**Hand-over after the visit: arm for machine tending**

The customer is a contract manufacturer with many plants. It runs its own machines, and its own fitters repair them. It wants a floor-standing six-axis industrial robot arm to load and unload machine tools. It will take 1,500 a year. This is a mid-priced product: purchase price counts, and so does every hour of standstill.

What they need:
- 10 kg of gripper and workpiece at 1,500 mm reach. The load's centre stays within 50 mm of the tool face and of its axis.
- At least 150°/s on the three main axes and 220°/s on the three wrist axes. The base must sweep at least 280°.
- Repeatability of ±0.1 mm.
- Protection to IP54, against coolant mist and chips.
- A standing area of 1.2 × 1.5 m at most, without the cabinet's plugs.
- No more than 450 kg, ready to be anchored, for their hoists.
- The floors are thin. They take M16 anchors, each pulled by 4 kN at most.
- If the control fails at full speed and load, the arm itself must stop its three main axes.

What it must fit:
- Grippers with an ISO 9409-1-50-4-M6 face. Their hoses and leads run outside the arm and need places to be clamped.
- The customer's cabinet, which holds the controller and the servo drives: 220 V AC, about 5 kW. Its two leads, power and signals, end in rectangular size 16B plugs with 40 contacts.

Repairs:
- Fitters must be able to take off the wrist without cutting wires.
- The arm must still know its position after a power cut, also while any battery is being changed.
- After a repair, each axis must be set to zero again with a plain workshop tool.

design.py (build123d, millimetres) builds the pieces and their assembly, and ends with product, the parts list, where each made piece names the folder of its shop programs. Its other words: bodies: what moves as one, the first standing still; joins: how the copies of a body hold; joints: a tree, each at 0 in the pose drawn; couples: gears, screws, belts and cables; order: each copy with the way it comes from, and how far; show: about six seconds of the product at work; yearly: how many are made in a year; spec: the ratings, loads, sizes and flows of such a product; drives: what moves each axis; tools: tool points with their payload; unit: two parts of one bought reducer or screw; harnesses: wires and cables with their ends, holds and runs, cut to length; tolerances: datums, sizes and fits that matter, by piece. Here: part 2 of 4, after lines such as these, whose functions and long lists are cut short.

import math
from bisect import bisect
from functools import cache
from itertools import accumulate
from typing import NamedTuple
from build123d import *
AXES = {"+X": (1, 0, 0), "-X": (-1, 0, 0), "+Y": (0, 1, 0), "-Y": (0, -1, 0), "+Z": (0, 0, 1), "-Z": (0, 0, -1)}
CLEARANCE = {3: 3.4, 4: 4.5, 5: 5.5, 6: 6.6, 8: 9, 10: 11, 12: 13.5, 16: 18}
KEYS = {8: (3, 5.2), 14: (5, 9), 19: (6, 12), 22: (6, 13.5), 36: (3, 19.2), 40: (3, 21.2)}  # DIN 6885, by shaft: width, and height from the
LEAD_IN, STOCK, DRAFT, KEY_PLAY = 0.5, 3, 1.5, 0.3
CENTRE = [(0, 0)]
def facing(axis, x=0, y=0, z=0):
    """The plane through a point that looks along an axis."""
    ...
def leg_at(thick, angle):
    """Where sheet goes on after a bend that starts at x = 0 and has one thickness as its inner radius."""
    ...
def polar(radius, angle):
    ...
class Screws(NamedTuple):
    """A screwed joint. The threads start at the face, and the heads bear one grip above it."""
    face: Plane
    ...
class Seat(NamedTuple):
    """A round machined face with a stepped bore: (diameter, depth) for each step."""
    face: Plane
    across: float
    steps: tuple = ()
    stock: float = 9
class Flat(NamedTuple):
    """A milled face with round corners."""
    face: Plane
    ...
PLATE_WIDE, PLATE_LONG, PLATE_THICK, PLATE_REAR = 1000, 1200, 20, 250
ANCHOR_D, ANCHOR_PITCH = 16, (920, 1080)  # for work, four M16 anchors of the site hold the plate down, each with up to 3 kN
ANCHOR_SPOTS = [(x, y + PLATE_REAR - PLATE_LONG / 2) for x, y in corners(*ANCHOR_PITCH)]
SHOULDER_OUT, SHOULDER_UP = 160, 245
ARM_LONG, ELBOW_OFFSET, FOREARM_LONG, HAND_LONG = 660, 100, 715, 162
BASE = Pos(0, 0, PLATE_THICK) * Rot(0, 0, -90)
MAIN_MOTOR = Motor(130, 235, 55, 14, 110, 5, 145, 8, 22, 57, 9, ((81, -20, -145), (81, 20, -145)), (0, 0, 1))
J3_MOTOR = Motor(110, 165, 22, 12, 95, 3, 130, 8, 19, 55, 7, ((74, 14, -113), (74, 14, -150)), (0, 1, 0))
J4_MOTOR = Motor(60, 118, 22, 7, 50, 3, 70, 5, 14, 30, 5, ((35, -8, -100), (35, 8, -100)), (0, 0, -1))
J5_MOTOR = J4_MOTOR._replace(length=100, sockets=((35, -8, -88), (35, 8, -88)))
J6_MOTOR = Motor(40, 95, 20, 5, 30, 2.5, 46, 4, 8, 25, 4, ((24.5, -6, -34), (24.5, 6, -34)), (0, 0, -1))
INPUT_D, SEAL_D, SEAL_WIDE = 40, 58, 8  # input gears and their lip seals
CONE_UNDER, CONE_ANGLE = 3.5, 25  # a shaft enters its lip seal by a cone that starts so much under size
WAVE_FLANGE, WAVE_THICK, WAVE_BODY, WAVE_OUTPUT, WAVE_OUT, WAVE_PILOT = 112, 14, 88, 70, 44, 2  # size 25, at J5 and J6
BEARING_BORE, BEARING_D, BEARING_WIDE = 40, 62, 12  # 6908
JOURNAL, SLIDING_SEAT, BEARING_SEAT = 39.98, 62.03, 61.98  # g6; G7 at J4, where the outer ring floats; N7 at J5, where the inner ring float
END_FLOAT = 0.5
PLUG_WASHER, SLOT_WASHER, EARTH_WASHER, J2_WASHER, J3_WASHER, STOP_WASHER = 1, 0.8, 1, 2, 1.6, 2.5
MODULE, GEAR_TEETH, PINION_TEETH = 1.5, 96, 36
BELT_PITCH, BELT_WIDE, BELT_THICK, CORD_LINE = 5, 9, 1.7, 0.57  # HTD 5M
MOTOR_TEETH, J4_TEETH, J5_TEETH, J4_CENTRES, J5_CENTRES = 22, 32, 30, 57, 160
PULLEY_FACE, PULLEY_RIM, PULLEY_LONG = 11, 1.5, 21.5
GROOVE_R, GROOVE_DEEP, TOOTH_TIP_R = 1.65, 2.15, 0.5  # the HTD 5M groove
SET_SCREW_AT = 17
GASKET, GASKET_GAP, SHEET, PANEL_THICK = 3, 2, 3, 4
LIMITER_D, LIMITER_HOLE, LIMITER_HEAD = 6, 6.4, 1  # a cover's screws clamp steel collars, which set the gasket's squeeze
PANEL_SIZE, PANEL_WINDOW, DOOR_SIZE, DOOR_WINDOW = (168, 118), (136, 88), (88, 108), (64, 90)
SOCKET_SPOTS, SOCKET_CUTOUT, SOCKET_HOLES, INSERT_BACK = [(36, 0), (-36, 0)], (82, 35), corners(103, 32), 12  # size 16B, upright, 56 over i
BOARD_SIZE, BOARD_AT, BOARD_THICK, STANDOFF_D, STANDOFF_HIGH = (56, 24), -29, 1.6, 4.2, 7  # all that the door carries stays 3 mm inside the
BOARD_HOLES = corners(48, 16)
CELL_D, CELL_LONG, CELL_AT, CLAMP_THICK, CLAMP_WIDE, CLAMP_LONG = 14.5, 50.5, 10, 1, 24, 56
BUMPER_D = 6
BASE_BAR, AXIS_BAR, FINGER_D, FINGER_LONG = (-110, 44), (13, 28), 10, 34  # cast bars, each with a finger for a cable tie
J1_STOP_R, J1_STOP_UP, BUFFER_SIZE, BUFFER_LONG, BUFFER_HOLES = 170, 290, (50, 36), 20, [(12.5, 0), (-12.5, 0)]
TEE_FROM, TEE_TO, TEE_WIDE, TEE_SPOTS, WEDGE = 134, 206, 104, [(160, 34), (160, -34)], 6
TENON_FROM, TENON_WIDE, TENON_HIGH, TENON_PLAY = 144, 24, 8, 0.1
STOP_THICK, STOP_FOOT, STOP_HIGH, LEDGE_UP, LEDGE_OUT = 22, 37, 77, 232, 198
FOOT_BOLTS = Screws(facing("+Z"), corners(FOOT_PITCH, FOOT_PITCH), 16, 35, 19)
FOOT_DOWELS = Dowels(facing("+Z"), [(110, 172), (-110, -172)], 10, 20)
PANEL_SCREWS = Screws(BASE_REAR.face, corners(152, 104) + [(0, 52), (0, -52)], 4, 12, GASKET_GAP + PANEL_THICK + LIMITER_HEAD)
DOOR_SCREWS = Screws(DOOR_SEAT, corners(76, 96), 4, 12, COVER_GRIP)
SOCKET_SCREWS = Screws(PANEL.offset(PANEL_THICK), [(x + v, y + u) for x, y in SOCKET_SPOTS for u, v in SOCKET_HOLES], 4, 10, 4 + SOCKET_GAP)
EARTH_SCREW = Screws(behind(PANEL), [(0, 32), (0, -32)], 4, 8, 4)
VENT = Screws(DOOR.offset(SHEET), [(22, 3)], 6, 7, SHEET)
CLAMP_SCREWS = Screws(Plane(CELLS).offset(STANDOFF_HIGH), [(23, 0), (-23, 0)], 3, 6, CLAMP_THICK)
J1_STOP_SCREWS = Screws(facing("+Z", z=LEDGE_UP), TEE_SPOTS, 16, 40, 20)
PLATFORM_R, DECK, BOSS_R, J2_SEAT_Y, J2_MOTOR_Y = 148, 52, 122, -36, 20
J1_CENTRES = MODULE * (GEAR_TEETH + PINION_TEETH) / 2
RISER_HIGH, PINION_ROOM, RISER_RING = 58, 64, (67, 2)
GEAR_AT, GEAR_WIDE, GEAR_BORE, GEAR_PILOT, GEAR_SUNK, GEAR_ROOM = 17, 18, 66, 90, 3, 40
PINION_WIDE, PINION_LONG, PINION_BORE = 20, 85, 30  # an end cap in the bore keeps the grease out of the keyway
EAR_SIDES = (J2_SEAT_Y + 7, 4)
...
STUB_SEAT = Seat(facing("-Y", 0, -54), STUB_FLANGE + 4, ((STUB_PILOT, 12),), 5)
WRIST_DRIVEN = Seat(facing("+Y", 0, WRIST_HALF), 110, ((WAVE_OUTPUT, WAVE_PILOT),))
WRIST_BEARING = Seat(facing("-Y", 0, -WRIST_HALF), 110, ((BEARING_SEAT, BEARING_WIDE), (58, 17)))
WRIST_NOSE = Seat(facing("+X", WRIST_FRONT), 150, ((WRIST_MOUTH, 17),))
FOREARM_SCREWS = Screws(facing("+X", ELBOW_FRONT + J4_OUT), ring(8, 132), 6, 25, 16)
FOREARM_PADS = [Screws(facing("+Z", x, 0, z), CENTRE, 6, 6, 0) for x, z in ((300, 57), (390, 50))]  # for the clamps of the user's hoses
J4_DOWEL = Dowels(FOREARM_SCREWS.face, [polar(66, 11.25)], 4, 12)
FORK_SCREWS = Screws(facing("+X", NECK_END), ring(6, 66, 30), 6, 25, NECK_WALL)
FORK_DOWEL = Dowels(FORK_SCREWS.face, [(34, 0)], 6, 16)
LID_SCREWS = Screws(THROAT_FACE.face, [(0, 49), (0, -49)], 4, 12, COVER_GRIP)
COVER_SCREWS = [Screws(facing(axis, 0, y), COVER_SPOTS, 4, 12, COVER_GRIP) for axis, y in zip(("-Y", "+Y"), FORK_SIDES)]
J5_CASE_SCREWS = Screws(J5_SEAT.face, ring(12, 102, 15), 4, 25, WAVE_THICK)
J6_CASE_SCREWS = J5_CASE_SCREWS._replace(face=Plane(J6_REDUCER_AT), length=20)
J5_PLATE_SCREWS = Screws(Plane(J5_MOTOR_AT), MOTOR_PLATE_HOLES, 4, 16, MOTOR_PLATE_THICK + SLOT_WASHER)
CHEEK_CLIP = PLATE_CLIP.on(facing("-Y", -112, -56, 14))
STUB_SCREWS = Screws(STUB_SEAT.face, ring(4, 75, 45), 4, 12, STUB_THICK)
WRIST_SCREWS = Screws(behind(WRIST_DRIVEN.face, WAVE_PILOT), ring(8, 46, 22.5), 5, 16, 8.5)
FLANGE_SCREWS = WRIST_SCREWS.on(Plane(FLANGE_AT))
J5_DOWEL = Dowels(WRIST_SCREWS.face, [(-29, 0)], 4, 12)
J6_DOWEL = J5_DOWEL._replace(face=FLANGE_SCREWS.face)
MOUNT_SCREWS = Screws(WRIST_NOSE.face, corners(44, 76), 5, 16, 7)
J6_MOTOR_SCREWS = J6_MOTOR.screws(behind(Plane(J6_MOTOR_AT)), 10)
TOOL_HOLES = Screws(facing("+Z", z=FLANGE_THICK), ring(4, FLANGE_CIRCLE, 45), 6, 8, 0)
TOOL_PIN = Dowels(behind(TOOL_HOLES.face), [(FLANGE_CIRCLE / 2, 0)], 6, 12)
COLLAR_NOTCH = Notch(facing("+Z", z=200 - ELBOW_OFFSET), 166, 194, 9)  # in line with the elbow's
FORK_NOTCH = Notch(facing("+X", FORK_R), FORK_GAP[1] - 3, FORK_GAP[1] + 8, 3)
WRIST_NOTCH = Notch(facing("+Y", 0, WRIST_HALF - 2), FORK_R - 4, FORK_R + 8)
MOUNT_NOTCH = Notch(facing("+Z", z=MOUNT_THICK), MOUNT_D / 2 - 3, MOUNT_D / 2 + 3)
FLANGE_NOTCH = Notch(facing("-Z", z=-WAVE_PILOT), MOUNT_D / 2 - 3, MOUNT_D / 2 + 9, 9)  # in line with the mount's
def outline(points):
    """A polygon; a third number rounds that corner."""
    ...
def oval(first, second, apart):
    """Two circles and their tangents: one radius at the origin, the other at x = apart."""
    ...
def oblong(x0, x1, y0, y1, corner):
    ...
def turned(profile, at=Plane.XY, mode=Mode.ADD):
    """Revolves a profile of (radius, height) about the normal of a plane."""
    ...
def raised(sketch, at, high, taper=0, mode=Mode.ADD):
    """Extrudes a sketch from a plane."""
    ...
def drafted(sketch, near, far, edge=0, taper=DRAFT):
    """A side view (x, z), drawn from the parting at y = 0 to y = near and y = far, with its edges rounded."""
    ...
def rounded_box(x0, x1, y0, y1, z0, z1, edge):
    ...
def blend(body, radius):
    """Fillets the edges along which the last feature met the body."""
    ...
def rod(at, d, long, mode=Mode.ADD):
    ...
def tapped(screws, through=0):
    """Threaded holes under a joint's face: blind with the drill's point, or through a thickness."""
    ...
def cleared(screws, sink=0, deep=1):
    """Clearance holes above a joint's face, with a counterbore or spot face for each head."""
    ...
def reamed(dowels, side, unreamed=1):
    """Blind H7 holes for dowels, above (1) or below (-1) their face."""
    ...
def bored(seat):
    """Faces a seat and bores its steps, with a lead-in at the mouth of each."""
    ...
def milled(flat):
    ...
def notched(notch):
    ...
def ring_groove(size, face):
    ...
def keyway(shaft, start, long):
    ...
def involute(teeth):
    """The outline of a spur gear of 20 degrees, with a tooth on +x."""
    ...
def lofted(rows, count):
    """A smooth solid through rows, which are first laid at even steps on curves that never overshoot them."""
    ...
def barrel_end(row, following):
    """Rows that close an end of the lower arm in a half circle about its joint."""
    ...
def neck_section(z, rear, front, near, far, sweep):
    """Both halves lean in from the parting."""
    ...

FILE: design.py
@cache
def turret_skin():
    with BuildSketch() as side:
        with Locations((SHOULDER_OUT, SHOULDER_UP)):
            Circle(BOSS_R)
        add(outline([(62, 20, 8), (124, 20, 8), (128, 52, 40), (164, 88, 60), (250, 165, 10), (70, 200, 10)]))
        fillet(side.vertices().filter_by(lambda v: abs(math.hypot(v.X - SHOULDER_OUT, v.Y - SHOULDER_UP) - BOSS_R) < 0.01 and v.Y < SHOULDER_UP - 1), 30)
    with BuildPart() as deck:
        raised(oblong(-73, 73, -57, 5.8, 10), facing("+Y"), 168, 1.1)
        fillet(deck.faces().sort_by(Axis.Y)[-1].edges(), 5)
    with BuildPart() as rim_lug:
        raised(oblong(46, 88, 9, 37, 5), facing("-Y", 0, -90), 70, DRAFT)
        turned([(0, 0), (PLATFORM_R + 10, 0), (PLATFORM_R + 10, 40), (0, 40)], mode=Mode.INTERSECT)
        fillet(rim_lug.faces().sort_by(Axis.Y)[0].edges(), 1.5)
    with BuildPart() as skin:
        turned([(0, -8), (134, -STOCK), (136, 10, 3), (PLATFORM_R, 15, 4), (PLATFORM_R, 34, 7), (84, 55, 30), (0, 59)])
        add(drafted(side.sketch, J2_SEAT_Y + 1, J2_MOTOR_Y - 1, 5))
        loft([neck_section(*row) for row in NECK_ROWS])
        add(deck.part)
        add(drafted(oblong(-LEDGE_OUT - 2, -100, -5, 36, 8), -68, 68, 4))  # pad for the stop dog
        add(rim_lug.part)
        turned([(0, -8), (112, -8), (111, STOCK), (0, STOCK)], J2_SEAT.face)
        turned([(0, -8), (90, -8), (88, STOCK), (0, STOCK)], J2_MOTOR_SEAT.face)
        for x, z in J2_STOP_SPOTS:
            boss = Pos(SHOULDER_OUT + x, SHOULDER_UP + z) * Rot(0, 0, math.degrees(math.atan2(z, x)))
            add(drafted(boss * oval(J2_BOSS_R + 2, J2_BOSS_R + 26, -50), J2_SEAT_Y + 2, J2_MOTOR_Y - 2, 1.5))
            turned([(0, 0), (J2_BOSS_R, 0), (J2_BOSS_R - 1.5, STOCK - J2_STOP_Y), (0, STOCK - J2_STOP_Y)], facing("-Y", SHOULDER_OUT + x, 0, SHOULDER_UP + z))
        ear = outline([(-28, BOSS_R - 14, 4), (28, BOSS_R - 14, 4), (0, J2_ZERO_R + 19, 9)])
        add(drafted(Pos(SHOULDER_OUT, SHOULDER_UP) * ear, *EAR_SIDES, 1.5))
        loft([Plane.XZ.offset(-8) * outline([(84, 22, 5), (122, 22, 5), (160, 128, 5), (134, 128, 5)]),
              Plane.XZ.offset(-84) * outline([(92, 26, 5), (110, 26, 5), (116, 44, 5), (100, 44, 5)])])  # gusset
    return skin.part


@cache
def turret_rooms():
    """The gear room with the pockets round it and the neck's hollow, and the room behind the J2 reducer."""
    half, reach, high = DECK_POCKET
    with BuildPart() as under_deck:
        with BuildSketch(Plane.XY.offset(-12)) as plan:
            with Locations((0, J1_CENTRES)):
                Rectangle(2 * half, 2 * (reach - J1_CENTRES))
                Circle(PINION_ROOM / 2 + DECK_WALL, mode=Mode.SUBTRACT)
            Rectangle(2 * half, 2 * HUB_R, mode=Mode.SUBTRACT)
            fillet(plan.vertices(), 6)
        extrude(amount=high + 12)
        fillet(under_deck.faces().sort_by(Axis.Z)[-1].edges(), 4)
    with BuildPart() as pinion_room:
        raised(Rot(0, 0, -90) * oval(PINION_ROOM / 2 - 5, 6, 36), facing("+Z", 0, J1_CENTRES, 14), 22)
    with BuildPart() as gear_room:
        turned([(0, -12), (72, -12), (72, 37, 4), (22, 37, 4), (22, 64), (0, 64)])
        add([pinion_room.part, under_deck.part])
        pocket = Plane.XZ * outline([(HUB_R, -12), (126, -12), (127, 16, 6), (138, 21, 2), (138, 27, 2), (HUB_R, 36, 5)])
        for start, sweep in ((212, 116), (124, 22), (20, 34)):
            revolve(Rot(0, 0, start) * pocket, Axis.Z, sweep)
        loft([Plane.XY.offset(z) * oblong(*sides, 8) for z, *sides in NECK_CORE])
    with BuildPart() as shoulder_room:
        turned([(0, 5), (92, 5), (92, -23), (86, -23), (86, -35, 5), (22, -35), (22, -61), (0, -61)], J2_SEAT.face)
    return gear_room.part, shoulder_room.part


def make_turret():
    with BuildPart() as turret:
        add(turret_skin())
        add(list(turret_rooms()), mode=Mode.SUBTRACT)
        for flat in (TURRET_DECK, *TURRET_PADS, DOG_SLOT):
            milled(flat)
        for seat in (TURRET_SOLE, PINION_SEAT, J2_SEAT, J2_MOTOR_SEAT, *J2_STOP_SEATS):
            bored(seat)
        turned([(0, 0), (SLEEVE_D / 2 + RAMP_LONG * math.tan(math.radians(RAMP_ANGLE)), 0), (SLEEVE_D / 2, RAMP_LONG), (0, RAMP_LONG)], Plane.XY.offset(GEAR_ROOM), Mode.SUBTRACT)
        cleared(TURRET_SCREWS, 20, 32)
        cleared(DOG_SCREWS, 26, 20)
        reamed(J1_DOWEL, 1)
        reamed(TURRET_ZERO, 1)
        reamed(SHOULDER_ZERO, -1)
        for screws in (J1_MOTOR_SCREWS, J2_MOTOR_SCREWS, J2_CASE_SCREWS, J2_STOP_SCREWS, BRACKET_SCREWS, J1_PLUGS, J2_PLUG):
            tapped(screws)
    return turret.part


@cache
def arm_skin():
    rows = barrel_end(*ARM_ROWS[:2]) + ARM_ROWS[1:-1] + barrel_end(*ARM_ROWS[:-3:-1])[::-1]
    with BuildPart() as lug:
        raised(oblong(105, 152, -156, J2_LUG_Y, 5.5), Plane.XY, 10, DRAFT)
        raised(oblong(105, 152, -J2_LUG_Y, 156, 5.5), facing("-Z"), 70, DRAFT)
        fillet(lug.faces().sort_by(Axis.Z)[0].edges(), 3)
        root = [(50, -134), (146, -134), (146, -106), (108, -106), (108, J2_HUB_Y - 2), (50, J2_HUB_Y - 2)]  # ties it into the hub, and lets the rear stop pass
        raised(outline([(*corner, 5.5) for corner in root]), Plane.XY, 36, DRAFT)
        raised(oblong(50, 146, 2 - J2_HUB_Y, 134, 5.5), facing("-Z"), 66, DRAFT)
    with BuildPart() as stop_boss:
        x, z = J3_STOP_SPOT
        raised(Pos(ARM_LONG + x, 0) * Rot(0, 0, 90) * oval(STOP_BOSS_R + 7, STOP_BOSS_R - 1, z), facing("-Y", 0, J3_HUB_Y + 7), 42)
        raised(outline([(-70, -110), (STOCK, -110), (2 * STOCK, 0), (STOCK, 110), (-70, 110)]), facing("+X", ARM_LONG + x - 40, J3_HUB_Y), 80, mode=Mode.INTERSECT)
    with BuildPart() as skin:
        add(lofted(rows, 40))
        add(lofted([(x, outer - ARM_BAND, outer + 14, BAND_SHARE * deep) for x, outer, _, deep in ARM_ROWS[3:8]], 14))  # raised band
        for hub, side in ((J2_HUB, [(J2_HUB_R, 7), (J2_HUB_R, -40, 80), (84, -68), (0, -68)]), (J3_HUB, [(J3_HUB_R, 7), (J3_HUB_R, -24, 30), (70, -40), (0, -40)])):
            with BuildPart():
                turned([(0, 7), *side], hub.face)
                raised(outline([(-110, -70), (110, -70), (110, STOCK), (0, 2 * STOCK), (-110, STOCK)]), Plane(hub.face.location * Plane.YZ.offset(-110).location), 220, mode=Mode.INTERSECT)
        for hole in DRESS_HOLES:
            turned([(0, 2.5), (8, 2), (11, -14), (0, -14)], hole.face)
        add([stop_boss.part, lug.part])
    return skin.part


@cache
def arm_room():
    with BuildPart() as room:
        rows = [(40, -192, -104, 88), *ARM_ROWS[3:8], (600, -224, -171, 72)]
        add(lofted([(x, outer + ARM_WALL, inner - ARM_WALL, deep - ARM_WALL) for x, outer, inner, deep in rows], 20))
        behind_band = [(x + end * ARM_WALL / 2, outer - ARM_BAND + ARM_WALL, outer + 22, BAND_SHARE * deep - 3) for (x, outer, _, deep), end in zip(ARM_ROWS[3:8], (1, 0, 0, 0, -1))]
        add(lofted(behind_band, 14))  # keeps the wall even
        rod(facing("-Y", 0, J2_FLOOR_Y - 2), 154, 20)
        raised(oval(78, 45, 60), facing("-Y", 0, J2_FLOOR_Y - 18), 89)
        raised(oval(62, 34, -42), facing("-Y", ARM_LONG, J3_FLOOR_Y - 2), 62)
        raised(oblong(-9, 9, -31, 31, 6), ARM_HOLDER.face.offset(-50), 52, mode=Mode.SUBTRACT)
        turned([(0, 2), (11, 2), (16, -35), (0, -35)], J2_ARM_PLUG.face, Mode.SUBTRACT)
        raised(panel((STAY_PAD.wide - 4, STAY_WIDE), STAY_PAD.corner - 2), STAY_PAD.face.offset(-4), 6, mode=Mode.SUBTRACT)
    return room.part


def make_lower_arm():
    with BuildPart() as arm:
        add(arm_skin())
        add(arm_room(), mode=Mode.SUBTRACT)
        for seat in (J2_HUB, J3_HUB, J3_STOP_SEAT, Seat(J2_ARM_PLUG.face, 30), Seat(J3_ARM_PLUG.face, 20), *[Seat(hole.face, 20) for hole in DRESS_HOLES]):
            bored(seat)
        milled(HOLDER_PAD)
        milled(STAY_PAD)
        cleared(J2_ARM_SCREWS.less(J2_WASHER), 22, 4)
        cleared(J3_ARM_SCREWS.less(J3_WASHER), 18, 4)
        reamed(J2_DOWEL, 1)
        reamed(J3_DOWEL, 1)
        reamed(ARM_ZERO, -1)
        notched(HUB_NOTCH)
        tapped(J3_STOP_SCREW, 22)
        for screws in (ARM_HOLDER, STAY_SCREWS, J2_ARM_PLUG, J3_ARM_PLUG, *DRESS_HOLES):
            tapped(screws)
    return arm.part


J3_AXIS, J4_AXIS = Plane((0, 0, 0), AXES["-Z"], AXES["-Y"]), Plane((0, 0, ELBOW_OFFSET), AXES["+Z"], AXES["+X"])


@cache
def elbow_skin():
    with BuildPart() as pad:
        add(drafted(outline([(-54, 150, 6), (84, 150, 6), (60, PAD_TOP + 4, 6), (32, PAD_TOP + 4, 5), (28, PAD_TOP - 4, 3), (-18, PAD_TOP - 4, 3), (-22, PAD_TOP + 4, 5), (-50, PAD_TOP + 4, 6)]), -70, 70))
        with BuildSketch(Plane.XY.offset(140)):
            add(outline([(-70, -80), (100, -44), (100, 44), (-70, 80)]))
        extrude(amount=85, taper=12, mode=Mode.INTERSECT)
    with BuildPart() as skin:
        turned([(0, ELBOW_REAR - 11), (ELBOW_R, ELBOW_REAR - STOCK), (ELBOW_R, 50, 250), (92, 118, 60), (81, ELBOW_FRONT + STOCK), (0, ELBOW_FRONT + 8)], J4_AXIS)
        turned([(0, -J3_MOTOR_Y - 5), (WAIST_R, -J3_MOTOR_Y - 5, 4), (WAIST_R, 88, 16), (CROSS_R, 106, 10), (CROSS_R, STOCK - CROSS_END), (0, STOCK - CROSS_END)], J3_AXIS)
        blend(skin, 12)
        add(pad.part)
        blend(skin, 6)
        turned([(0, STOCK), (26, STOCK), (34, -30), (0, -30)], CONDUIT_GLAND.face)
        blend(skin, 5)
        turned([(0, STOCK), (19, STOCK), (27, -30), (0, -30)], J3_GLAND.face)
        blend(skin, 5)
        turned([(ELBOW_R - 4, ELBOW_REAR - STOCK), (ELBOW_R + 2, ELBOW_REAR - STOCK + 0.5), (ELBOW_R + 2, ELBOW_REAR + 3), (ELBOW_R - 4, ELBOW_REAR + 15)], J4_AXIS)  # bead under the cap's edge
        add(drafted(outline([(96, 170, 3), (134, 170, 3), (132, 194, 4), (100, 202, 4)]), -8, 8, 2))  # lug for the zero notch of J4
        raised(oblong(-61, 61, -61, 120, 14), J3_MOTOR_FLAT.face.offset(STOCK), 100, -DRAFT, Mode.SUBTRACT)
    return skin.part


@cache
def elbow_lugs():
    """The two stops of J3."""
    with BuildPart() as lugs:
        for angle, side in zip(J3_LUG_ANGLES, (1, -1)):
            wedge = outline([(CROSS_R - 8, 0), (J3_STOP_R + 14, 0, 4), (J3_STOP_R + 14, side * 14, 6), (CROSS_R - 18, side * 48)])
            raised(Rot(0, 0, angle) * wedge, J3_MOUTH.face.offset(-3 - BUFFER_WIDE), BUFFER_WIDE)
        fillet(lugs.faces().filter_by(Plane.XZ).edges(), 1.5)
    return lugs.part


@cache
def elbow_room():
    with BuildPart() as under_pad:
        loft([Plane.XY.offset(z) * outline([(-44, -rear, 6), (46, -front, 6), (46, front, 6), (-44, rear, 6)]) for z, rear, front in PAD_CORE])
        fillet(under_pad.faces().sort_by(Axis.Z)[-1].edges(), 4)
    with BuildPart() as room:
        turned([(0, ELBOW_REAR - 12), (ELBOW_MOUTH, ELBOW_REAR - 12), (ELBOW_MOUTH, ELBOW_REAR + 18, 8), (ELBOW_R - 7, ELBOW_REAR + 28, 8), (ELBOW_R - 7, 49, 240),
                (84, 120, 8), (56, 120), (56, ELBOW_FRONT + 9), (0, ELBOW_FRONT + 9)], J4_AXIS)
        add(under_pad.part)
        turned([(0, 69), (WAIST_R - 3, 69, 8), (CROSS_R + 2, 130), (0, 130)], facing("-Y"), Mode.SUBTRACT)
        add(rounded_box(-69, 69, -5, 130, -69, 70, 12), mode=Mode.SUBTRACT)
        turned([(0, 4), (WAIST_R - 8, 4, 6), (WAIST_R - 8, 70, 6), (0, 70)], facing("-Y"))
        rod(facing("-Y", z=FEED_RIB_AT), 38, 72, Mode.SUBTRACT)  # rib that feeds the reducer's seat as it freezes
        rod(facing("-Y", 0, J3_MOTOR_Y + 5), J3_MOTOR.pilot - 2 * STOCK, 30)
        turned([(0, 5), (79, 5), (79, -29), (63, -29), (63, -54), (52, -54), (52, -63), (22, -63), (22, -90), (0, -90)], J3_MOUTH.face)
        rod(facing("+Y", ELBOW_BAR[0], -90, ELBOW_BAR[1]), FINGER_D, 180, Mode.SUBTRACT)
        rod(facing("-Y", *ELBOW_POST).offset(-7), 12, 36, Mode.SUBTRACT)
        rod(facing("+X", *ELBOW_POST), FINGER_D, FINGER_LONG, Mode.SUBTRACT)
        raised(oblong(-31, -3, 2, 34, 4), SHELF_SCREWS.face.offset(-SHELF_LUG), 30, mode=Mode.SUBTRACT)  # lug for the plug bracket
    return room.part


def make_elbow_housing():
    with BuildPart() as elbow:
        add([elbow_skin(), elbow_lugs()])
        add(elbow_room(), mode=Mode.SUBTRACT)
        milled(J3_MOTOR_FLAT)
        milled(ELBOW_TOP)
        for seat in (J3_MOUTH, J3_MOTOR_SEAT, J4_SEAT, ELBOW_BACK, Seat(CONDUIT_GLAND.face, 56), Seat(J3_GLAND.face, 44), Seat(J3_PLUG.face, 20, stock=18)):
            bored(seat)
        reamed(BRIDGE_DOWELS, -1)
        notched(MOUTH_NOTCH)
        notched(ELBOW_NOTCH)
        for screws in (J3_CASE_SCREWS, J3_MOTOR_SCREWS, J4_CASE_SCREWS, BRIDGE_SCREWS, CAP_SCREWS, PAD_HOLES, CONDUIT_GLAND, J3_GLAND, J3_PLUG):
            tapped(screws)
        tapped(SHELF_SCREWS, SHELF_LUG)
    return elbow.part


@cache
def forearm_skin():
    with BuildPart() as skin:
        turned([(0, COLLAR_AT - 7), (COLLAR_R, COLLAR_AT - STOCK), (COLLAR_R - 3, 216, 16), (52, 228, 14), (38, FOREARM_END - 28, 60),
                (43, FOREARM_END - 8, 20), (43, FOREARM_END + 6), (0, FOREARM_END + 9)], facing("+X"))
        add(drafted(outline([(170, 68, 3), (190, 68, 3), (189, 96, 4), (171, 96, 4)]), -8, 8, 2))  # lug for the zero notch of J4
        for hole in FOREARM_PADS:
            turned([(0, 2.5), (8, 2), (11, -14), (0, -14)], hole.face)
    return skin.part


@cache
def forearm_room():
    with BuildPart() as room:
        turned([(0, COLLAR_AT - 8), (56, COLLAR_AT - 8), (56, 208, 12), (45, 226, 20), (32, FOREARM_END - 42, 10),
                (FOREARM_BORE / 2, FOREARM_END - 22, 10), (FOREARM_BORE / 2, FOREARM_END + 10), (0, FOREARM_END + 10)], facing("+X"))
    return room.part


def make_forearm():
    end, r = facing("+X", FOREARM_END), FOREARM_SPIGOT / 2 - FIT / 2
    with BuildPart() as forearm:
        add(forearm_skin())
        add(forearm_room(), mode=Mode.SUBTRACT)
        bored(COLLAR_SEAT)
        for hole in FOREARM_PADS:
            bored(Seat(hole.face, 20))
            tapped(hole)
        turned([(0, 4), (r - LEAD_IN, 4), (r, 4 - LEAD_IN), (r, 0), (50, 0), (50, 12), (0, 12)], end, Mode.SUBTRACT)
        cleared(FOREARM_SCREWS, 11, 40)
        tapped(FORK_SCREWS.on(end))
        reamed(FORK_DOWEL._replace(face=end), -1)
        reamed(J4_DOWEL, 1)
        notched(COLLAR_NOTCH)
    return forearm.part

@cache
def fork_skin():
    with BuildPart() as skin:
        add(drafted(oval(FORK_R, FORK_ROOT_R, -J5_CENTRES), FORK_SIDES[0] - STOCK, FORK_SIDES[1] + STOCK, taper=FORK_DRAFT))
        turned([(0, NECK_END - 6), (NECK_R, NECK_END - STOCK), (NECK_R + 1, -232, 60), (NECK_R + 7, -196, 20), (NECK_R + 7, -170), (0, -170)], facing("+X"))
        blend(skin, 10)
        add(drafted(outline([(-164, 50, 3), (-132, 50, 3), (-132, 66.5, 3), (-164, 65.5, 3)]), -22, 26, 1))  # name pad
    return skin.part


def cheek_rims():
    """What the core takes off the inner edge of each cheek."""
    with BuildPart(mode=Mode.PRIVATE) as rims:
        for axis, y in zip(("-Y", "+Y"), FORK_GAP):
            face, lean = facing(axis, 0, y), abs(y) * math.tan(math.radians(FORK_DRAFT))
            raised(oblong(THROAT + STOCK + 4, 80, -80, 80, 1), face, 2 * CHEEK_EDGE)
            loft([face.offset(high) * oval(FORK_R - lean + high - CHEEK_EDGE, FORK_ROOT_R - lean + high - CHEEK_EDGE, -J5_CENTRES) for high in (-CHEEK_EDGE, 3 * CHEEK_EDGE)], mode=Mode.SUBTRACT)
    return rims.part


@cache
def fork_room():
    pocket = oval(FORK_R - FORK_RIM, FORK_ROOT_R - FORK_RIM, -J5_CENTRES)
    with BuildPart() as room:
        raised(outline([(THROAT + STOCK, FORK_GAP[0], 1.5), (80, FORK_GAP[0]), (80, FORK_GAP[1]), (THROAT + STOCK, FORK_GAP[1], 1.5)]), Plane.XY.offset(-80), 160)
        add(cheek_rims())
        rim = FORK_R + (FORK_R - FORK_ROOT_R) * THROAT / J5_CENTRES
        for side in (-1, 1):  # chamfers on the throat's two edges
            raised(outline([(THROAT + x, side * (rim + z)) for x, z in ((-3, 1.5), (4, 1.5), (4, -5.5))]), facing("-Y", 0, FORK_GAP[1]), THROAT_FACE.wide)
        raised(pocket, STUB_SEAT.face.offset(2), 17)
        raised(pocket, J5_SEAT.face.offset(STOCK), 28)
        add(rounded_box(-108, -64, 54, 85, -46, 46, 6))
        raised(outline([(-210, -22, 20), (-184, -50, 20), (THROAT - 12, -50, 8), (THROAT - 12, 50, 8), (-184, 50, 20), (-210, 22, 20)]), facing("-Y", 0, 56), 116)
        raised(oblong(-J5_CENTRES - 42, -J5_CENTRES + 33, -32, 32, 4), facing("-Y", 0, 80), 120)  # the motor's way in
        turned([(0, NECK_END - 8), (23, NECK_END - 8), (23, NECK_END + 14), (42, NECK_END + 14, 2), (44, -180), (0, -180)], facing("+X"))
        raised(panel(LID_WINDOW, LID_CORNER), THROAT_FACE.face.offset(-20), 25)
        rod(facing("+Y"), WAVE_BODY - 2 * STOCK, 80)
        rod(facing("-Y"), STUB_PILOT - 2 * STOCK, 60)
    return room.part


def make_fork():
    with BuildPart() as fork:
        add(fork_skin())
        add(fork_room(), mode=Mode.SUBTRACT)
        for flat in (*CHEEK_FACES, THROAT_FACE):
            milled(flat)
        for seat in (NECK_SEAT, J5_SEAT, J5_MOTOR_SEAT, STUB_SEAT):
            bored(seat)
        cleared(FORK_SCREWS, 12, 4)
        reamed(FORK_DOWEL, 1, 0.1)
        notched(FORK_NOTCH)
        for screws in (*COVER_SCREWS, J5_CASE_SCREWS, J5_PLATE_SCREWS, STUB_SCREWS, LID_SCREWS, CHEEK_CLIP):
            tapped(screws)
    return fork.part


def wrist_side(wall, front):
    rear, deep, corner = WRIST_REAR + wall, WRIST_DEEP - wall, 16 - wall
    return outline([(front, -deep, 8), (front, deep, 8), (rear + 32 - wall / 2, deep, corner), (rear, deep - 24 + wall / 2, corner),
                    (rear, 24 - wall / 2 - deep, corner), (rear + 32 - wall / 2, -deep, corner)])


@cache
def wrist_skin():
    with BuildPart() as skin:
        add(drafted(wrist_side(0, WRIST_FRONT + 20), 2 - WRIST_HALF, WRIST_HALF - 2, 5))
        turned([(0, -80), (80, -80), (80, 40), (MOUNT_D / 2, WRIST_FRONT + STOCK), (0, WRIST_FRONT + 7)], facing("+X"), Mode.INTERSECT)
        for seat in (WRIST_DRIVEN, WRIST_BEARING):
            turned([(0, -6), (48, -6), (45, STOCK), (0, STOCK)], seat.face)
    return skin.part


@cache
def wrist_room():
    with BuildPart() as room:
        add(drafted(wrist_side(7, WRIST_FRONT - 16), -27, 26, 4))
        rod(facing("+X", WRIST_FRONT - 20), WRIST_MOUTH - 2 * STOCK, 29)
        rod(facing("-Y", 0, -20), 52, 27)
    return room.part


def make_wrist_body():
    with BuildPart() as wrist:
        add(wrist_skin())
        add(wrist_room(), mode=Mode.SUBTRACT)
        for seat in (WRIST_DRIVEN, WRIST_BEARING, WRIST_NOSE):
            bored(seat)
        cleared(WRIST_SCREWS, 10, 8)
        reamed(J5_DOWEL, 1)
        notched(WRIST_NOTCH)
        tapped(MOUNT_SCREWS)
    return wrist.part


# ---------------------------------------------------------------- plate and sheet


def panel(size, corner=6):
    return oblong(-size[0] / 2, size[0] / 2, -size[1] / 2, size[1] / 2, corner)


def pierced(spots, d):
    with Locations(*spots):
        Circle(d / 2, mode=Mode.SUBTRACT)


PLATE_TOP = Plane(BASE)


def make_floor_plate():
    with BuildPart() as plate:
        raised(oblong(-PLATE_WIDE / 2, PLATE_WIDE / 2, PLATE_REAR - PLATE_LONG, PLATE_REAR, 5), Plane.XY, PLATE_THICK)
        cleared(Screws(Plane.XY, ANCHOR_SPOTS, ANCHOR_D, 0, PLATE_THICK))
        tapped(FOOT_BOLTS.on(PLATE_TOP), PLATE_THICK)
        reamed(FOOT_DOWELS._replace(face=PLATE_TOP), -1, 0.1)
    return plate.part


def make_connector_panel():
    with BuildPart() as plate:
        with BuildSketch():
            add(panel(PANEL_SIZE))
            pierced(PANEL_SCREWS.spots, LIMITER_HOLE)
            pierced(SOCKET_SCREWS.spots + EARTH_SCREW.spots, SOCKET_SCREWS.d)
            with Locations(*SOCKET_SPOTS):
                RectangleRounded(*SOCKET_CUTOUT, 2, rotation=90, mode=Mode.SUBTRACT)
        extrude(amount=PANEL_THICK)
    return plate.part


STANDOFF_SPOTS = [(x, -y - BOARD_AT) for x, y in BOARD_HOLES] + [(x, -y - CELL_AT) for x, y in CLAMP_SCREWS.spots]
BUMPER_SPOTS = [(0, side * (CELL_LONG + BUMPER_D) / 2 - CELL_AT) for side in (1, -1)]


def make_battery_door():
    with BuildPart() as door:
        with BuildSketch():
            add(panel(DOOR_SIZE))
            pierced(DOOR_SCREWS.spots, LIMITER_HOLE)
            pierced(STANDOFF_SPOTS + BUMPER_SPOTS, STANDOFF_D)
            pierced(VENT.spots, CLEARANCE[VENT.d])
        extrude(amount=SHEET)
    return door.part


CLAMP_HALF, CLAMP_HIGH = CELL_D + 0.4, CELL_D + GASKET_GAP


def make_battery_clamp():
    t, foot, end = CLAMP_THICK, STANDOFF_HIGH, CLAMP_LONG / 2
    half = [(CLAMP_HALF, CLAMP_HIGH, t), (CLAMP_HALF, foot, 2 * t), (end, foot), (end, foot + t), (CLAMP_HALF + t, foot + t, t), (CLAMP_HALF + t, CLAMP_HIGH + t, 2 * t)]
    with BuildPart() as clamp:
        raised(outline(half + [(-p[0], *p[1:]) for p in half[::-1]]), Plane.XZ.offset(-CLAMP_WIDE / 2), CLAMP_WIDE)
        cleared(CLAMP_SCREWS.on(Plane.XY.offset(foot)))
    return clamp.part


def make_cable_bracket():
    with BuildPart() as bracket:
        with BuildSketch():
            add(outline([(-38, 10, 6), (-66, 10, 6), (-66, -152, 6), (-46, -161, 6), (-17, -99, 8), (-38, -76, 10)]))
            pierced(BRACKET_SCREWS.spots, CLEARANCE[BRACKET_SCREWS.d])
            pierced([(p.position.X, p.position.Y) for p in TURRET_HOLDER.at(0)], TURRET_HOLDER.d)
        extrude(amount=BRACKET_THICK)
    return bracket.part


def stay_plan(long):
    """The conduit bracket from above, with the round corners of its foot."""
    half = STAY_WIDE / 2
    return outline([(-STAY_FOOT, -half, 14), (long, -half), (long, half), (-STAY_FOOT, half, 14)])


def stay_slot(way):
    return oval(BEND_THREAD.d / 2 + 0.5, BEND_THREAD.d / 2 + 0.5, way * STAY_FOOT)


def make_conduit_bracket():
    t, inner, outer = STAY_THICK, STAY_BACK + STAY_THICK, STAY_BACK + 2 * STAY_THICK
    side = [(-STAY_FOOT, 0), (outer, 0, 2 * t), (outer, STAY_HIGH, 2 * t), (-STAY_TOP, STAY_HIGH), (-STAY_TOP, STAY_HIGH - t), (inner, STAY_HIGH - t, t), (inner, t, t), (-STAY_FOOT, t)]
    with BuildPart() as bracket:
        raised(outline(side), Plane.XZ.offset(-STAY_WIDE / 2), STAY_WIDE)
        raised(stay_plan(outer), Plane.XY, STAY_HIGH, mode=Mode.INTERSECT)
        raised(stay_slot(-1), Plane.XY.offset(STAY_HIGH - t), t, mode=Mode.SUBTRACT)
        cleared(STAY_SCREWS.on(Plane.XY))
    return bracket.part


def plug_bracket_flats():
    half = SHELF_WIDE / 2
    with BuildSketch() as foot:
        add(outline([(0, half), (-30, half, 4), (-30, -half, 4), (0, -half)]))
        pierced([(x, -y) for x, y in SHELF_SCREWS.spots], CLEARANCE[SHELF_SCREWS.d])
    with BuildSketch() as leg:
        add(outline([(0, -half), (47, -half, 4), (47, 26, 4), (22, 26, 4), (13, half, 4), (0, half)]))
        for _, spot, size in WRIST_PLUGS.values():
            with Locations(spot):
                Rectangle(*size, mode=Mode.SUBTRACT)
    return foot.sketch, leg.sketch


def make_plug_bracket():
    (foot, leg), half, t = plug_bracket_flats(), SHELF_WIDE / 2, SHELF_THICK
    with BuildPart() as bracket:
        raised(foot, Plane.XY, t)
        revolve(Plane.YZ * outline([(-half, 0), (half, 0), (half, t), (-half, t)]), Axis((0, 0, 2 * t), AXES["-Y"]), SHELF_BEND)
        raised(leg, Plane(leg_at(t, SHELF_BEND)), t)
    return bracket.part


def make_fork_lid():
    with BuildPart() as lid:
        with BuildSketch():
            add(panel(LID_SIZE))
            pierced(LID_SCREWS.spots, LIMITER_HOLE)
        extrude(amount=SHEET)
    return lid.part


def gasket(outer, inner, screws):
    with BuildPart() as sheet:
        with BuildSketch():
            add(outer)
            add(inner, mode=Mode.SUBTRACT)
            pierced(screws.spots, LIMITER_D)
        extrude(amount=GASKET)
    return sheet.part


def disc(d):
    with BuildSketch(mode=Mode.PRIVATE) as sketch:
        Circle(d / 2)
    return sketch.sketch


def make_panel_gasket():
    return gasket(panel(PANEL_SIZE), panel(PANEL_WINDOW), PANEL_SCREWS)


def make_door_gasket():
    return gasket(panel(DOOR_SIZE), panel(DOOR_WINDOW), DOOR_SCREWS)


def make_lid_gasket():
    return gasket(panel(LID_SIZE), panel(LID_WINDOW, LID_CORNER), LID_SCREWS)


def make_cap_gasket():
    with BuildSketch(mode=Mode.PRIVATE) as opening:
        Circle(BRIDGE_R + 0.5)
        Rectangle(BRIDGE_WIDE + 4, 3 * BRIDGE_R, mode=Mode.INTERSECT)
        Circle(ELBOW_MOUTH)
        fillet(opening.vertices().filter_by(lambda v: abs(abs(v.X) - BRIDGE_WIDE / 2) < 3), 2)
    return gasket(disc(2 * ELBOW_R), opening.sketch, CAP_SCREWS)


def make_cover_gasket():
    return gasket(oval(*COVER_RADII, -J5_CENTRES), oval(*[r - FORK_RIM for r in COVER_RADII], -J5_CENTRES), COVER_SCREWS[0])


def motor_plate(slotted):
    quarter = [(30, 29, 3), (17, 44, 3)]
    half = quarter + [(-x, y, r) for x, y, r in quarter[::-1]]
    with BuildPart() as plate:
        with BuildSketch():
            add(outline(half + [(x, -y, r) for x, y, r in half[::-1]]))
            pierced(CENTRE, J4_MOTOR.pilot + 0.4)
            pierced(J4_MOTOR_SCREWS.spots, J4_MOTOR.screw)
            if slotted:
                with Locations(*MOTOR_PLATE_HOLES):
                    SlotCenterToCenter(2 * BELT_TRAVEL, CLEARANCE[J5_PLATE_SCREWS.d], mode=Mode.SUBTRACT)
            else:
                pierced(MOTOR_PLATE_HOLES, J4_PLATE_SCREWS.d)
        extrude(amount=MOTOR_PLATE_THICK)
    return plate.part


def make_j4_motor_plate():
    return motor_plate(slotted=False)


def make_j5_motor_plate():
    return motor_plate(slotted=True)


# ---------------------------------------------------------------- milled and turned

STOP_AT, DOG_AT = J1_STOP_SCREWS.face.location, Rot(0, 180, 0)
STEM_FACES = [Plane(Pos(J1_STOP_R, side * STOP_THICK / 2, LEDGE_UP + STOP_FOOT) * Rot(0, 0, 90 + side * (90 + WEDGE)) * Rot(90 - DRAFT, 0, 0) * Pos(0, J1_STOP_UP - LEDGE_UP - STOP_FOOT))
              for side in (-1, 1)]
BUFFER_SCREWS = [Screws(face, BUFFER_HOLES, 4, 8, 3) for face in STEM_FACES]
TEE_SOLE = Flat(facing("-Z", (TEE_FROM + TEE_TO) / 2), 100, 130, stock=TENON_HIGH + 2 * STOCK)
DOG_THREADS = DOG_SCREWS._replace(face=facing("-Z"), spots=TEE_SPOTS)


def seen_from(place, screws):
    """The same joint in the coordinates of a piece that stands at that place."""
    return screws.on(Plane(place.inverse() * screws.face.location))


def tee(thick, foot, high):
    """A stop's casting; its stem is so thick at the middle of its root."""
    near, far = [(x, thick / 2 + (x - J1_STOP_R) * math.tan(math.radians(WEDGE))) for x in (TEE_FROM + 4.5, TEE_TO - 4.5)]
    with BuildPart(mode=Mode.PRIVATE) as casting:
        raised(oblong(TEE_FROM, TEE_TO, -TEE_WIDE / 2, TEE_WIDE / 2, 8), Plane.XY.offset(-TENON_HIGH - STOCK), foot + TENON_HIGH + STOCK, DRAFT)
        raised(outline([(x, side * y, 4.5) for (x, y), side in ((near, 1), (near, -1), (far, -1), (far, 1))]), Plane.XY.offset(foot), high - foot, DRAFT)
        fillet(casting.faces().filter_by(Plane.XY).sort_by(Axis.Z)[1].inner_wires()[0].edges(), 3)
        fillet(casting.faces().sort_by(Axis.Z)[-1].edges(), 2)
    return casting.part


def tenon():
    half = (TENON_WIDE - TENON_PLAY) / 2
    return oblong(TENON_FROM, LEDGE_OUT, -half, half, 2)


def tenoned():
    """Mills a tee's sole, and leaves the tenon standing."""
    with BuildPart(mode=Mode.PRIVATE) as standing:
        raised(tenon(), facing("-Z"), TENON_HIGH)
        chamfer(standing.faces().sort_by(Axis.Z)[0].edges(), LEAD_IN)
    with BuildPart(mode=Mode.PRIVATE) as waste:
        raised(panel((TEE_SOLE.wide, TEE_SOLE.high)), TEE_SOLE.face, TEE_SOLE.stock)
        add(standing.part, mode=Mode.SUBTRACT)
    add(waste.part, mode=Mode.SUBTRACT)


def stop_block_skin():
    return tee(STOP_THICK, STOP_FOOT, STOP_HIGH)


def stop_dog_skin():
    return tee(DOG_THICK, DOG_FOOT, DOG_HIGH)


def make_j1_stop_block():
    with BuildPart() as block:
        add(stop_block_skin())
        tenoned()
        cleared(J1_STOP_SCREWS.on(Plane.XY), 26, STOP_FOOT)
        for screws in BUFFER_SCREWS:
            tapped(seen_from(STOP_AT, screws))
    return block.part


def make_j1_stop_dog():
    with BuildPart() as dog:
        add(stop_dog_skin())
        tenoned()
        tapped(DOG_THREADS, DOG_FOOT)
    return dog.part


def shaft_profile(steps):
    """The outside of a stepped round piece from (diameter, from, to), with a lead-in at each outer corner."""
    points = []
    for k, (d, start, end) in enumerate(steps):
        below, above = steps[k - 1][0] if k else 0, steps[k + 1][0] if k + 1 < len(steps) else 0
        points += [(d / 2 - LEAD_IN, start), (d / 2, start + LEAD_IN)] if below < d else [(d / 2, start)]
        points += [(d / 2, end - LEAD_IN), (d / 2 - LEAD_IN, end)] if above < d else [(d / 2, end)]
    return points


def seal_cone(d, start, stock=0):
    """The first two points of a shaft that is pushed through a lip seal."""
    return [((d - CONE_UNDER) / 2, start), ((d + stock) / 2, start + (CONE_UNDER + stock) / 2 / math.tan(math.radians(CONE_ANGLE)))]


def sealed_profile(steps, stock=0):
    """The outside of a stepped piece whose first step is a seal's track."""
    (d, start, end), *others = steps
    return seal_cone(d, start, stock) + shaft_profile([(d + stock, start, end), *others])[2:]


def bore_profile(steps):
    """The inside of such a piece."""
    return [(500 - r, z) for r, z in shaft_profile([(1000 - d, start, end) for d, start, end in steps])]


class Round(NamedTuple):
    """A turned piece: its outer and inner steps, each (diameter, from, to)."""
    outside: list
    inside: list

    @property
    def profile(self):
        return shaft_profile(self.outside) + bore_profile(self.inside)[::-1]


FIT, SLIP = 0.05, 0.03  # what a pilot, and a shaft, is smaller than its H7 bore
PINION_SEAT_LONG, PIPE_END = MAIN_MOTOR.shaft_long - MAIN_MOTOR.shoulder + 1, PIPE_TOP - SLEEVE_FOOT
TUBE_REAR = J4_BELT_AT + PULLEY_LONG
STOP_BUSH = Round([(BUSH_D - FIT, BUSH_RELIEF, BUSH_SUNK), (44, BUSH_SUNK, BUSH_SUNK + BUSH_FLANGE), (BUSH_D - FIT, BUSH_SUNK + BUSH_FLANGE, BUSH_LONG)], [(12, BUSH_RELIEF, BUSH_LONG)])
J2_STOP_BUSH = Round([(J2_SHANK_D - SLIP, BUSH_RELIEF, J2_SHANK_LONG), (44, J2_SHANK_LONG, J2_SHANK_LONG + BUSH_FLANGE), (J2_BUSH_D, J2_SHANK_LONG + BUSH_FLANGE, J2_BUSH_LONG)],
                     [(CLEARANCE[J2_STOP_SCREWS.d], BUSH_RELIEF, J2_BUSH_LONG)])
J1_SLEEVE = Round([(PIPE_D, -PIPE_BELOW, 0), (SLEEVE_D - 0.1, 0, SLEEVE_LONG), (PIPE_D, SLEEVE_LONG, PIPE_END)], [(SLEEVE_BORE, -PIPE_BELOW, PIPE_END)])
SLEEVE_RING, SLEEVE_GROOVE = (55, 3), (55.2, 4)
CENTRE_GEAR = Round([(MODULE * (GEAR_TEETH + 2), 0, GEAR_WIDE)], [(GEAR_PILOT, 0, GEAR_SUNK), (GEAR_BORE, GEAR_SUNK, GEAR_WIDE)])
PINION = Round([(INPUT_D, 0, PINION_LONG - PINION_WIDE), (MODULE * (PINION_TEETH + 2), PINION_LONG - PINION_WIDE, PINION_LONG)],
               [(MAIN_MOTOR.shaft, 0, PINION_SEAT_LONG), (PINION_BORE, PINION_SEAT_LONG, PINION_LONG)])
DRIVE_TUBE = Round([(BEARING_BORE - SLIP, TUBE_FRONT, TUBE_FRONT + 20), (TUBE_D, TUBE_FRONT + 20, 0), (JOURNAL, 0, J4_BELT_AT), (TUBE_END - SLIP, J4_BELT_AT, TUBE_REAR)],
                   [(TUBE_BORE, TUBE_FRONT, TUBE_REAR)])
TUBE_FLATS = [(BEARING_BORE / 2 - TUBE_FLAT, TUBE_FRONT + 20 - TUBE_SCREW_AT), (TUBE_END / 2 - TUBE_FLAT, J4_BELT_AT + SET_SCREW_AT)]
TUBE_KEYS = [Plane((KEYS[d][1] - KEYS[d][0], 0, z), AXES["+Z"], AXES["+X"]) for d, z in ((BEARING_BORE, TUBE_FRONT + 10), (TUBE_END, J4_BELT_AT + 10))]
STUB = Round([(JOURNAL, -12 - BEARING_WIDE, END_FLOAT - 12), (45, END_FLOAT - 12, -9), (STUB_PILOT - FIT, -9, 0), (STUB_FLANGE, 0, STUB_THICK)],
             [(STUB_BORE, -12 - BEARING_WIDE, -6), (44, -6, STUB_THICK)])
TOOL_FLANGE = Round([(FLANGE_D, -WAVE_PILOT, FLANGE_THICK - FLANGE_STEP), (FLANGE_RIM, FLANGE_THICK - FLANGE_STEP, FLANGE_THICK)],
                    [(WAVE_OUTPUT, -WAVE_PILOT, 0), (FLANGE_RECESS, 0, FLANGE_THICK)])
MOUNT_OUTSIDE = [(WRIST_MOUTH / 2 - FIT / 2 - LEAD_IN, -4), (WRIST_MOUTH / 2 - FIT / 2, LEAD_IN - 4), (WRIST_MOUTH / 2 - FIT / 2, 0), (53, 0), (MOUNT_D / 2, 7),
                 (MOUNT_D / 2, MOUNT_THICK - LEAD_IN), (MOUNT_D / 2 - LEAD_IN, MOUNT_THICK)]
MOUNT_INSIDE = [(58, -4, MOUNT_SUNK), (J6_MOTOR.pilot, MOUNT_SUNK, MOUNT_THICK - 3.5), (WAVE_OUTPUT, MOUNT_THICK - 3.5, MOUNT_THICK)]


def make_stop_bush():
    with BuildPart() as bush:
        turned(STOP_BUSH.profile)
    return bush.part


def j2_bush_outside(steps=J2_STOP_BUSH.outside):
    """The pin leaves the flange in a fillet."""
    root = (J2_BUSH_D / 2, J2_SHANK_LONG + BUSH_FLANGE)
    return [(*p, J2_BUSH_FILLET) if p == root else p for p in shaft_profile(steps)]


def make_j2_stop_bush():
    with BuildPart() as bush:
        turned(j2_bush_outside() + bore_profile(J2_STOP_BUSH.inside)[::-1])
    return bush.part


def make_j1_cable_sleeve():
    with BuildPart() as sleeve:
        turned(sealed_profile(J1_SLEEVE.outside) + bore_profile(J1_SLEEVE.inside)[::-1])
        root, half = SLEEVE_GROOVE[0] / 2, SLEEVE_GROOVE[1] / 2
        for z in SLEEVE_GROOVES:
            turned([(root, z - half), (SLEEVE_D, z - half), (SLEEVE_D, z + half), (root, z + half)], mode=Mode.SUBTRACT)
    return sleeve.part


def make_centre_gear():
    with BuildPart() as gear:
        extrude(involute(GEAR_TEETH), GEAR_WIDE)
        turned([(0, 0), *bore_profile(CENTRE_GEAR.inside), (0, GEAR_WIDE)], mode=Mode.SUBTRACT)
        cleared(GEAR_SCREWS.on(Plane.XY.offset(GEAR_SUNK)), 10, GEAR_WIDE)
    return gear.part


def make_j1_pinion():
    with BuildPart() as pinion:
        raised(involute(PINION_TEETH), Plane.XY.offset(PINION_LONG - PINION_WIDE), PINION_WIDE)
        turned([(0, 0), *sealed_profile(PINION.outside)[:3], (0, PINION_LONG - PINION_WIDE)])
        turned([(0, 0), *bore_profile(PINION.inside), (0, PINION_LONG)], mode=Mode.SUBTRACT)
        keyway(MAIN_MOTOR.shaft, 0, PINION_SEAT_LONG)
    return pinion.part


def frame_square(motor):
    half, cut = motor.frame / 2, motor.frame / 2 - motor.frame // 10
    return outline([(half, cut), (cut, half), (-cut, half), (-half, cut), (-half, -cut), (-cut, -half), (cut, -half), (half, -cut)])


def make_j1_motor_flange():
    r = PINION_ROOM / 2 - FIT / 2
    with BuildPart() as flange:
        extrude(frame_square(MAIN_MOTOR), RISER_HIGH)
        turned([(0, -4), (r - LEAD_IN, -4), (r, LEAD_IN - 4), (r, 0), (0, 0)])
        bored(RISER_SEAT)
        ring_groove(RISER_RING, facing("-Z"))
        cleared(J1_MOTOR_SCREWS.on(Plane.XY))
    return flange.part


BRIDGE_SEAT = Seat(facing("-Z"), 0, ((SLIDING_SEAT, BEARING_WIDE + END_FLOAT), (57, BRIDGE_THICK + 1)))
BRIDGE_WINDOW = Seat(facing("-Z", J4_CENTRES), 0, ((45, BRIDGE_THICK + 1),))


def bridge_outline():
    with BuildSketch(mode=Mode.PRIVATE) as sketch:
        Circle(BRIDGE_R)
        Rectangle(3 * BRIDGE_R, BRIDGE_WIDE, mode=Mode.INTERSECT)
        fillet(sketch.vertices().filter_by(lambda v: abs(v.Y) > 1), 2)
    return sketch.sketch


def make_j4_bearing_plate():
    with BuildPart() as plate:
        with BuildSketch():
            add(bridge_outline())
            with Locations(*[(J4_CENTRES + x, y) for x, y in MOTOR_PLATE_HOLES]):
                SlotCenterToCenter(2 * BELT_TRAVEL, CLEARANCE[J4_PLATE_SCREWS.d], mode=Mode.SUBTRACT)
            pierced(BRIDGE_SCREWS.spots, CLEARANCE[BRIDGE_SCREWS.d])
        extrude(amount=BRIDGE_THICK)
        bored(BRIDGE_SEAT)
        bored(BRIDGE_WINDOW)
        reamed(BRIDGE_DOWELS._replace(face=Plane.XY), 1)
        tapped(seen_from(J4_DRIVE, PLATE_CLIP))
    return plate.part


def make_j4_drive_tube():
    with BuildPart() as tube:
        turned(DRIVE_TUBE.profile)
        with Locations(*[(0, y, z) for y, z in TUBE_FLATS]):
            Box(20, 5, 6, align=(Align.CENTER, Align.MIN, Align.CENTER), mode=Mode.SUBTRACT)  # flats for the set screws
        add([seat * make_tube_key() for seat in TUBE_KEYS], mode=Mode.SUBTRACT)
    return tube.part


def make_tube_key():
    wide = KEYS[TUBE_END][0]
    with BuildPart(mode=Mode.PRIVATE) as parallel_key:
        with BuildSketch():
            SlotOverall(TUBE_KEY_LONG, wide)
        extrude(amount=wide)
    return parallel_key.part


def make_j4_cable_sleeve():
    with BuildPart() as sleeve:
        with BuildSketch():
            Circle(GUARD_D / 2)
            Circle(GUARD_D / 2 - GUARD_WALL, mode=Mode.SUBTRACT)
        extrude(amount=GUARD_LONG)
    return sleeve.part


def pulley_radius(teeth):
    return teeth * BELT_PITCH / math.tau - CORD_LINE


def pulley_blank(teeth, bore):
    across, rim = 2 * pulley_radius(teeth), PULLEY_FACE + PULLEY_RIM
    return Round([(across, 0, PULLEY_FACE), (round(across) + 4, PULLEY_FACE, rim), (bore + 14, rim, PULLEY_LONG)], [(bore, 0, PULLEY_LONG)])


PULLEYS = {"motor": (MOTOR_TEETH, J4_MOTOR.shaft), "J4": (J4_TEETH, TUBE_END), "J5": (J5_TEETH, J5_MOTOR.shaft)}


def belt_groove(teeth):
    """Half a groove that lies on +x: where the tooth's tip radius leaves the rim, a point on it, where it meets the groove's radius, and the bottom."""
    rim = pulley_radius(teeth)
    centre, tip, apart = rim - GROOVE_DEEP + GROOVE_R, rim - TOOTH_TIP_R, GROOVE_R + TOOTH_TIP_R
    angle = math.degrees(math.acos((centre ** 2 + tip ** 2 - apart ** 2) / (2 * centre * tip)))
    middle, edge = Vector(polar(tip, angle)), Vector(polar(rim, angle))
    flank = middle + (Vector(centre, 0) - middle) * (TOOTH_TIP_R / apart)
    crest = middle + (edge + flank - middle * 2).normalized() * TOOTH_TIP_R
    return [(p.X, p.Y) for p in (edge, crest, flank)] + [(rim - GROOVE_DEEP, 0)]


def pulley(teeth, bore):
    upper = belt_groove(teeth)
    lower = [(x, -y) for x, y in upper]
    with BuildSketch() as groove:
        with BuildLine():
            ThreePointArc(*upper[:3])
            ThreePointArc(*upper[2:], lower[2])
            ThreePointArc(*lower[2::-1])
            Polyline(lower[0], (pulley_radius(teeth) + 2, 0), upper[0])
        make_face()
    with BuildPart() as wheel:
        turned(pulley_blank(teeth, bore).profile)
        with BuildSketch():
            with PolarLocations(0, teeth):
                add(groove.sketch)
        extrude(amount=PULLEY_FACE, mode=Mode.SUBTRACT)
        if bore in KEYS:
            keyway(bore, 0, PULLEY_LONG)
        rod(facing("+Y", z=SET_SCREW_AT), 4, bore + 14, Mode.SUBTRACT)
    return wheel.part

def make_motor_pulley():
    return pulley(*PULLEYS["motor"])


def make_j4_pulley():
    return pulley(*PULLEYS["J4"])


def make_j5_pulley():
    return pulley(*PULLEYS["J5"])


def make_j5_stub():
    with BuildPart() as stub:
        turned(STUB.profile)
        cleared(STUB_SCREWS.on(Plane.XY))
    return stub.part


def make_j6_mount():
    with BuildPart() as mount:
        turned(MOUNT_OUTSIDE + bore_profile(MOUNT_INSIDE)[::-1])
        cleared(MOUNT_SCREWS.on(Plane.XY), 9.5, MOUNT_THICK)
        tapped(J6_CASE_SCREWS.on(Plane.XY.offset(MOUNT_THICK)))
        tapped(J6_MOTOR_SCREWS.on(facing("-Z", z=MOUNT_SUNK)), MOUNT_THICK)
        notched(MOUNT_NOTCH)
    return mount.part


def make_tool_flange():
    with BuildPart() as flange:
        turned(TOOL_FLANGE.profile)
        raised(outline([(36, -7), (65, -7, 3), (65, 7, 3), (36, 7)]), Plane.XY.offset(-WAVE_PILOT), 8)  # lug for the zero notch of J6
        cleared(FLANGE_SCREWS.on(Plane.XY), 9.5, FLANGE_THICK)
        tapped(TOOL_HOLES)
        reamed(TOOL_PIN, 1)
        reamed(J6_DOWEL._replace(face=Plane.XY), 1)
        notched(FLANGE_NOTCH)
    return flange.part


# ---------------------------------------------------------------- moulded covers

WELL_R, CAP_WELL_R = 5, 6


def wells(spots, ways, wall, deep):
    """Cuts the open wells in which a cover's screws sit."""
    for (x, y), way in zip(spots, ways):
        floor = Plane(Pos(x, y, COVER_LIP - 1.6 * wall) * Rot(0, 0, way))
        raised(oval(WELL_R + wall, WELL_R + wall + 3, 12), floor, deep, -2, Mode.SUBTRACT)


@cache
def cover_body(wall):
    """The wrist cover's outside, or with a wall the room in it."""
    with BuildPart() as body:
        extrude(oval(*[r - COVER_FLANGE - wall for r in COVER_RADII], -J5_CENTRES), COVER_DEEP - wall, dir=(0, 0, 1), taper=4)
        fillet(body.faces().sort_by(Axis.Z)[-1].edges(), 11 - wall)
        if not wall:
            raised(oval(*COVER_RADII, -J5_CENTRES), Plane.XY, COVER_LIP, 4)
        wells(COVER_SPOTS, (0, 90, 90, 180, 270, 270), wall, COVER_DEEP + 2)
        if not wall:
            raised(oval(26, 24, -J5_CENTRES), Plane.XY.offset(COVER_DEEP - 0.5), 1, -30, Mode.SUBTRACT)  # name panel
    return body.part


def make_wrist_cover():
    with BuildPart() as cover:
        add(cover_body(0))
        add(cover_body(COVER_WALL), mode=Mode.SUBTRACT)
        with Locations(*COVER_SPOTS):
            Hole(LIMITER_HOLE / 2)
    return cover.part


@cache
def cap_body(wall):
    """The elbow cap's outside, or with a wall the room in it. Inside corners are rounded with half a wall, outside ones with one wall more."""
    with BuildPart() as well:
        raised(oval(CAP_WELL_R + wall, CAP_WELL_R + wall + 3, 12), Plane.XY.offset(COVER_LIP - 1.6 * wall), CAP_DEEP, -2)
    with BuildPart() as body:
        turned([(0, 0), (ELBOW_R - wall, 0), (ELBOW_R - 0.6 - wall, 22, 30 - wall), (ELBOW_R - 14 - wall, CAP_DEEP - wall, 52 - wall), (0, CAP_DEEP - wall)])
        add([Pos(x, y) * Rot(0, 0, math.degrees(math.atan2(y, x))) * well.part for x, y in CAP_SCREWS.spots], mode=Mode.SUBTRACT)
        fillet(body.edges(Select.NEW).filter_by(lambda edge: edge.center().Z > COVER_LIP + 1), 1.5 * COVER_WALL - wall)
        if not wall:
            floors = body.edges().filter_by_position(Axis.Z, COVER_LIP - 0.01, COVER_LIP + 0.01)
            fillet(floors.filter_by(lambda edge: math.hypot(edge.center().X, edge.center().Y) < ELBOW_R - 0.3), COVER_WALL / 2)
    return body.part


def make_elbow_cap():
    with BuildPart() as cap:
        add(cap_body(0))
        add(cap_body(COVER_WALL), mode=Mode.SUBTRACT)
        with Locations(*CAP_SCREWS.spots):
            Hole(LIMITER_HOLE / 2)
    return cap.part


def cable_seal_body():
    """The standpipe's top is z = 0."""
    socket = CONDUIT_D / 2 + CAP_WALL
    with BuildPart() as body:
        turned([(0, -CAP_SKIRT), (CAP_D / 2, -CAP_SKIRT), (CAP_D / 2, CAP_TOP, 0.5), (0, CAP_TOP)])
        turned([(0, 0), (socket, 0), (socket, CAP_SOCKET, 1), (0, CAP_SOCKET)], CAP_MOUTH)
    return body.part


def make_cable_seal():
    pipe, conduit = PIPE_D / 2 - CAP_HUG, CONDUIT_D / 2
    with BuildPart() as seal:
        add(cable_seal_body())
        turned([(0, 0), (pipe, 0), (pipe, 3 - CAP_SKIRT), (pipe + 1.5, -CAP_SKIRT), (0, -CAP_SKIRT)], mode=Mode.SUBTRACT)
        turned([(0, 0), (conduit, 0), (conduit, CAP_SOCKET - 2), (conduit + 1, CAP_SOCKET), (0, CAP_SOCKET)], CAP_MOUTH, Mode.SUBTRACT)
        for spot, d in SEAL_HOLES.values():
            rod(facing("+Z", *spot), d - CAP_HUG / 2, CAP_TOP, Mode.SUBTRACT)
    return seal.part


def make_battery_board():
    with BuildPart() as board:
        with BuildSketch():
            Rectangle(*BOARD_SIZE)
            pierced(BOARD_HOLES, 3.2)
        extrude(amount=BOARD_THICK)
    return board.part


# ---------------------------------------------------------------- bought units and standard parts

PLAY = 0.1  # between the parts of one unit


def shaft_screw(motor, grip):
    """The screw in the end of a motor's shaft."""
    d, length = {22: (8, 20), 19: (6, 16)}.get(motor.shaft, (3, 10))
    return Screws(Plane.XY.offset(motor.shaft_long), CENTRE, d, length, grip)


def rotor_profile(motor, gap):
    core, neck = 0.27 * motor.frame + 5 * gap, motor.shaft * 0.65 + gap
    rear, front = -0.6 * motor.length - gap, -2 * motor.flange + gap
    return [(0, rear - 12), (neck, rear - 12), (neck, rear), (core, rear), (core, front), (neck, front), (neck, motor.shoulder)]
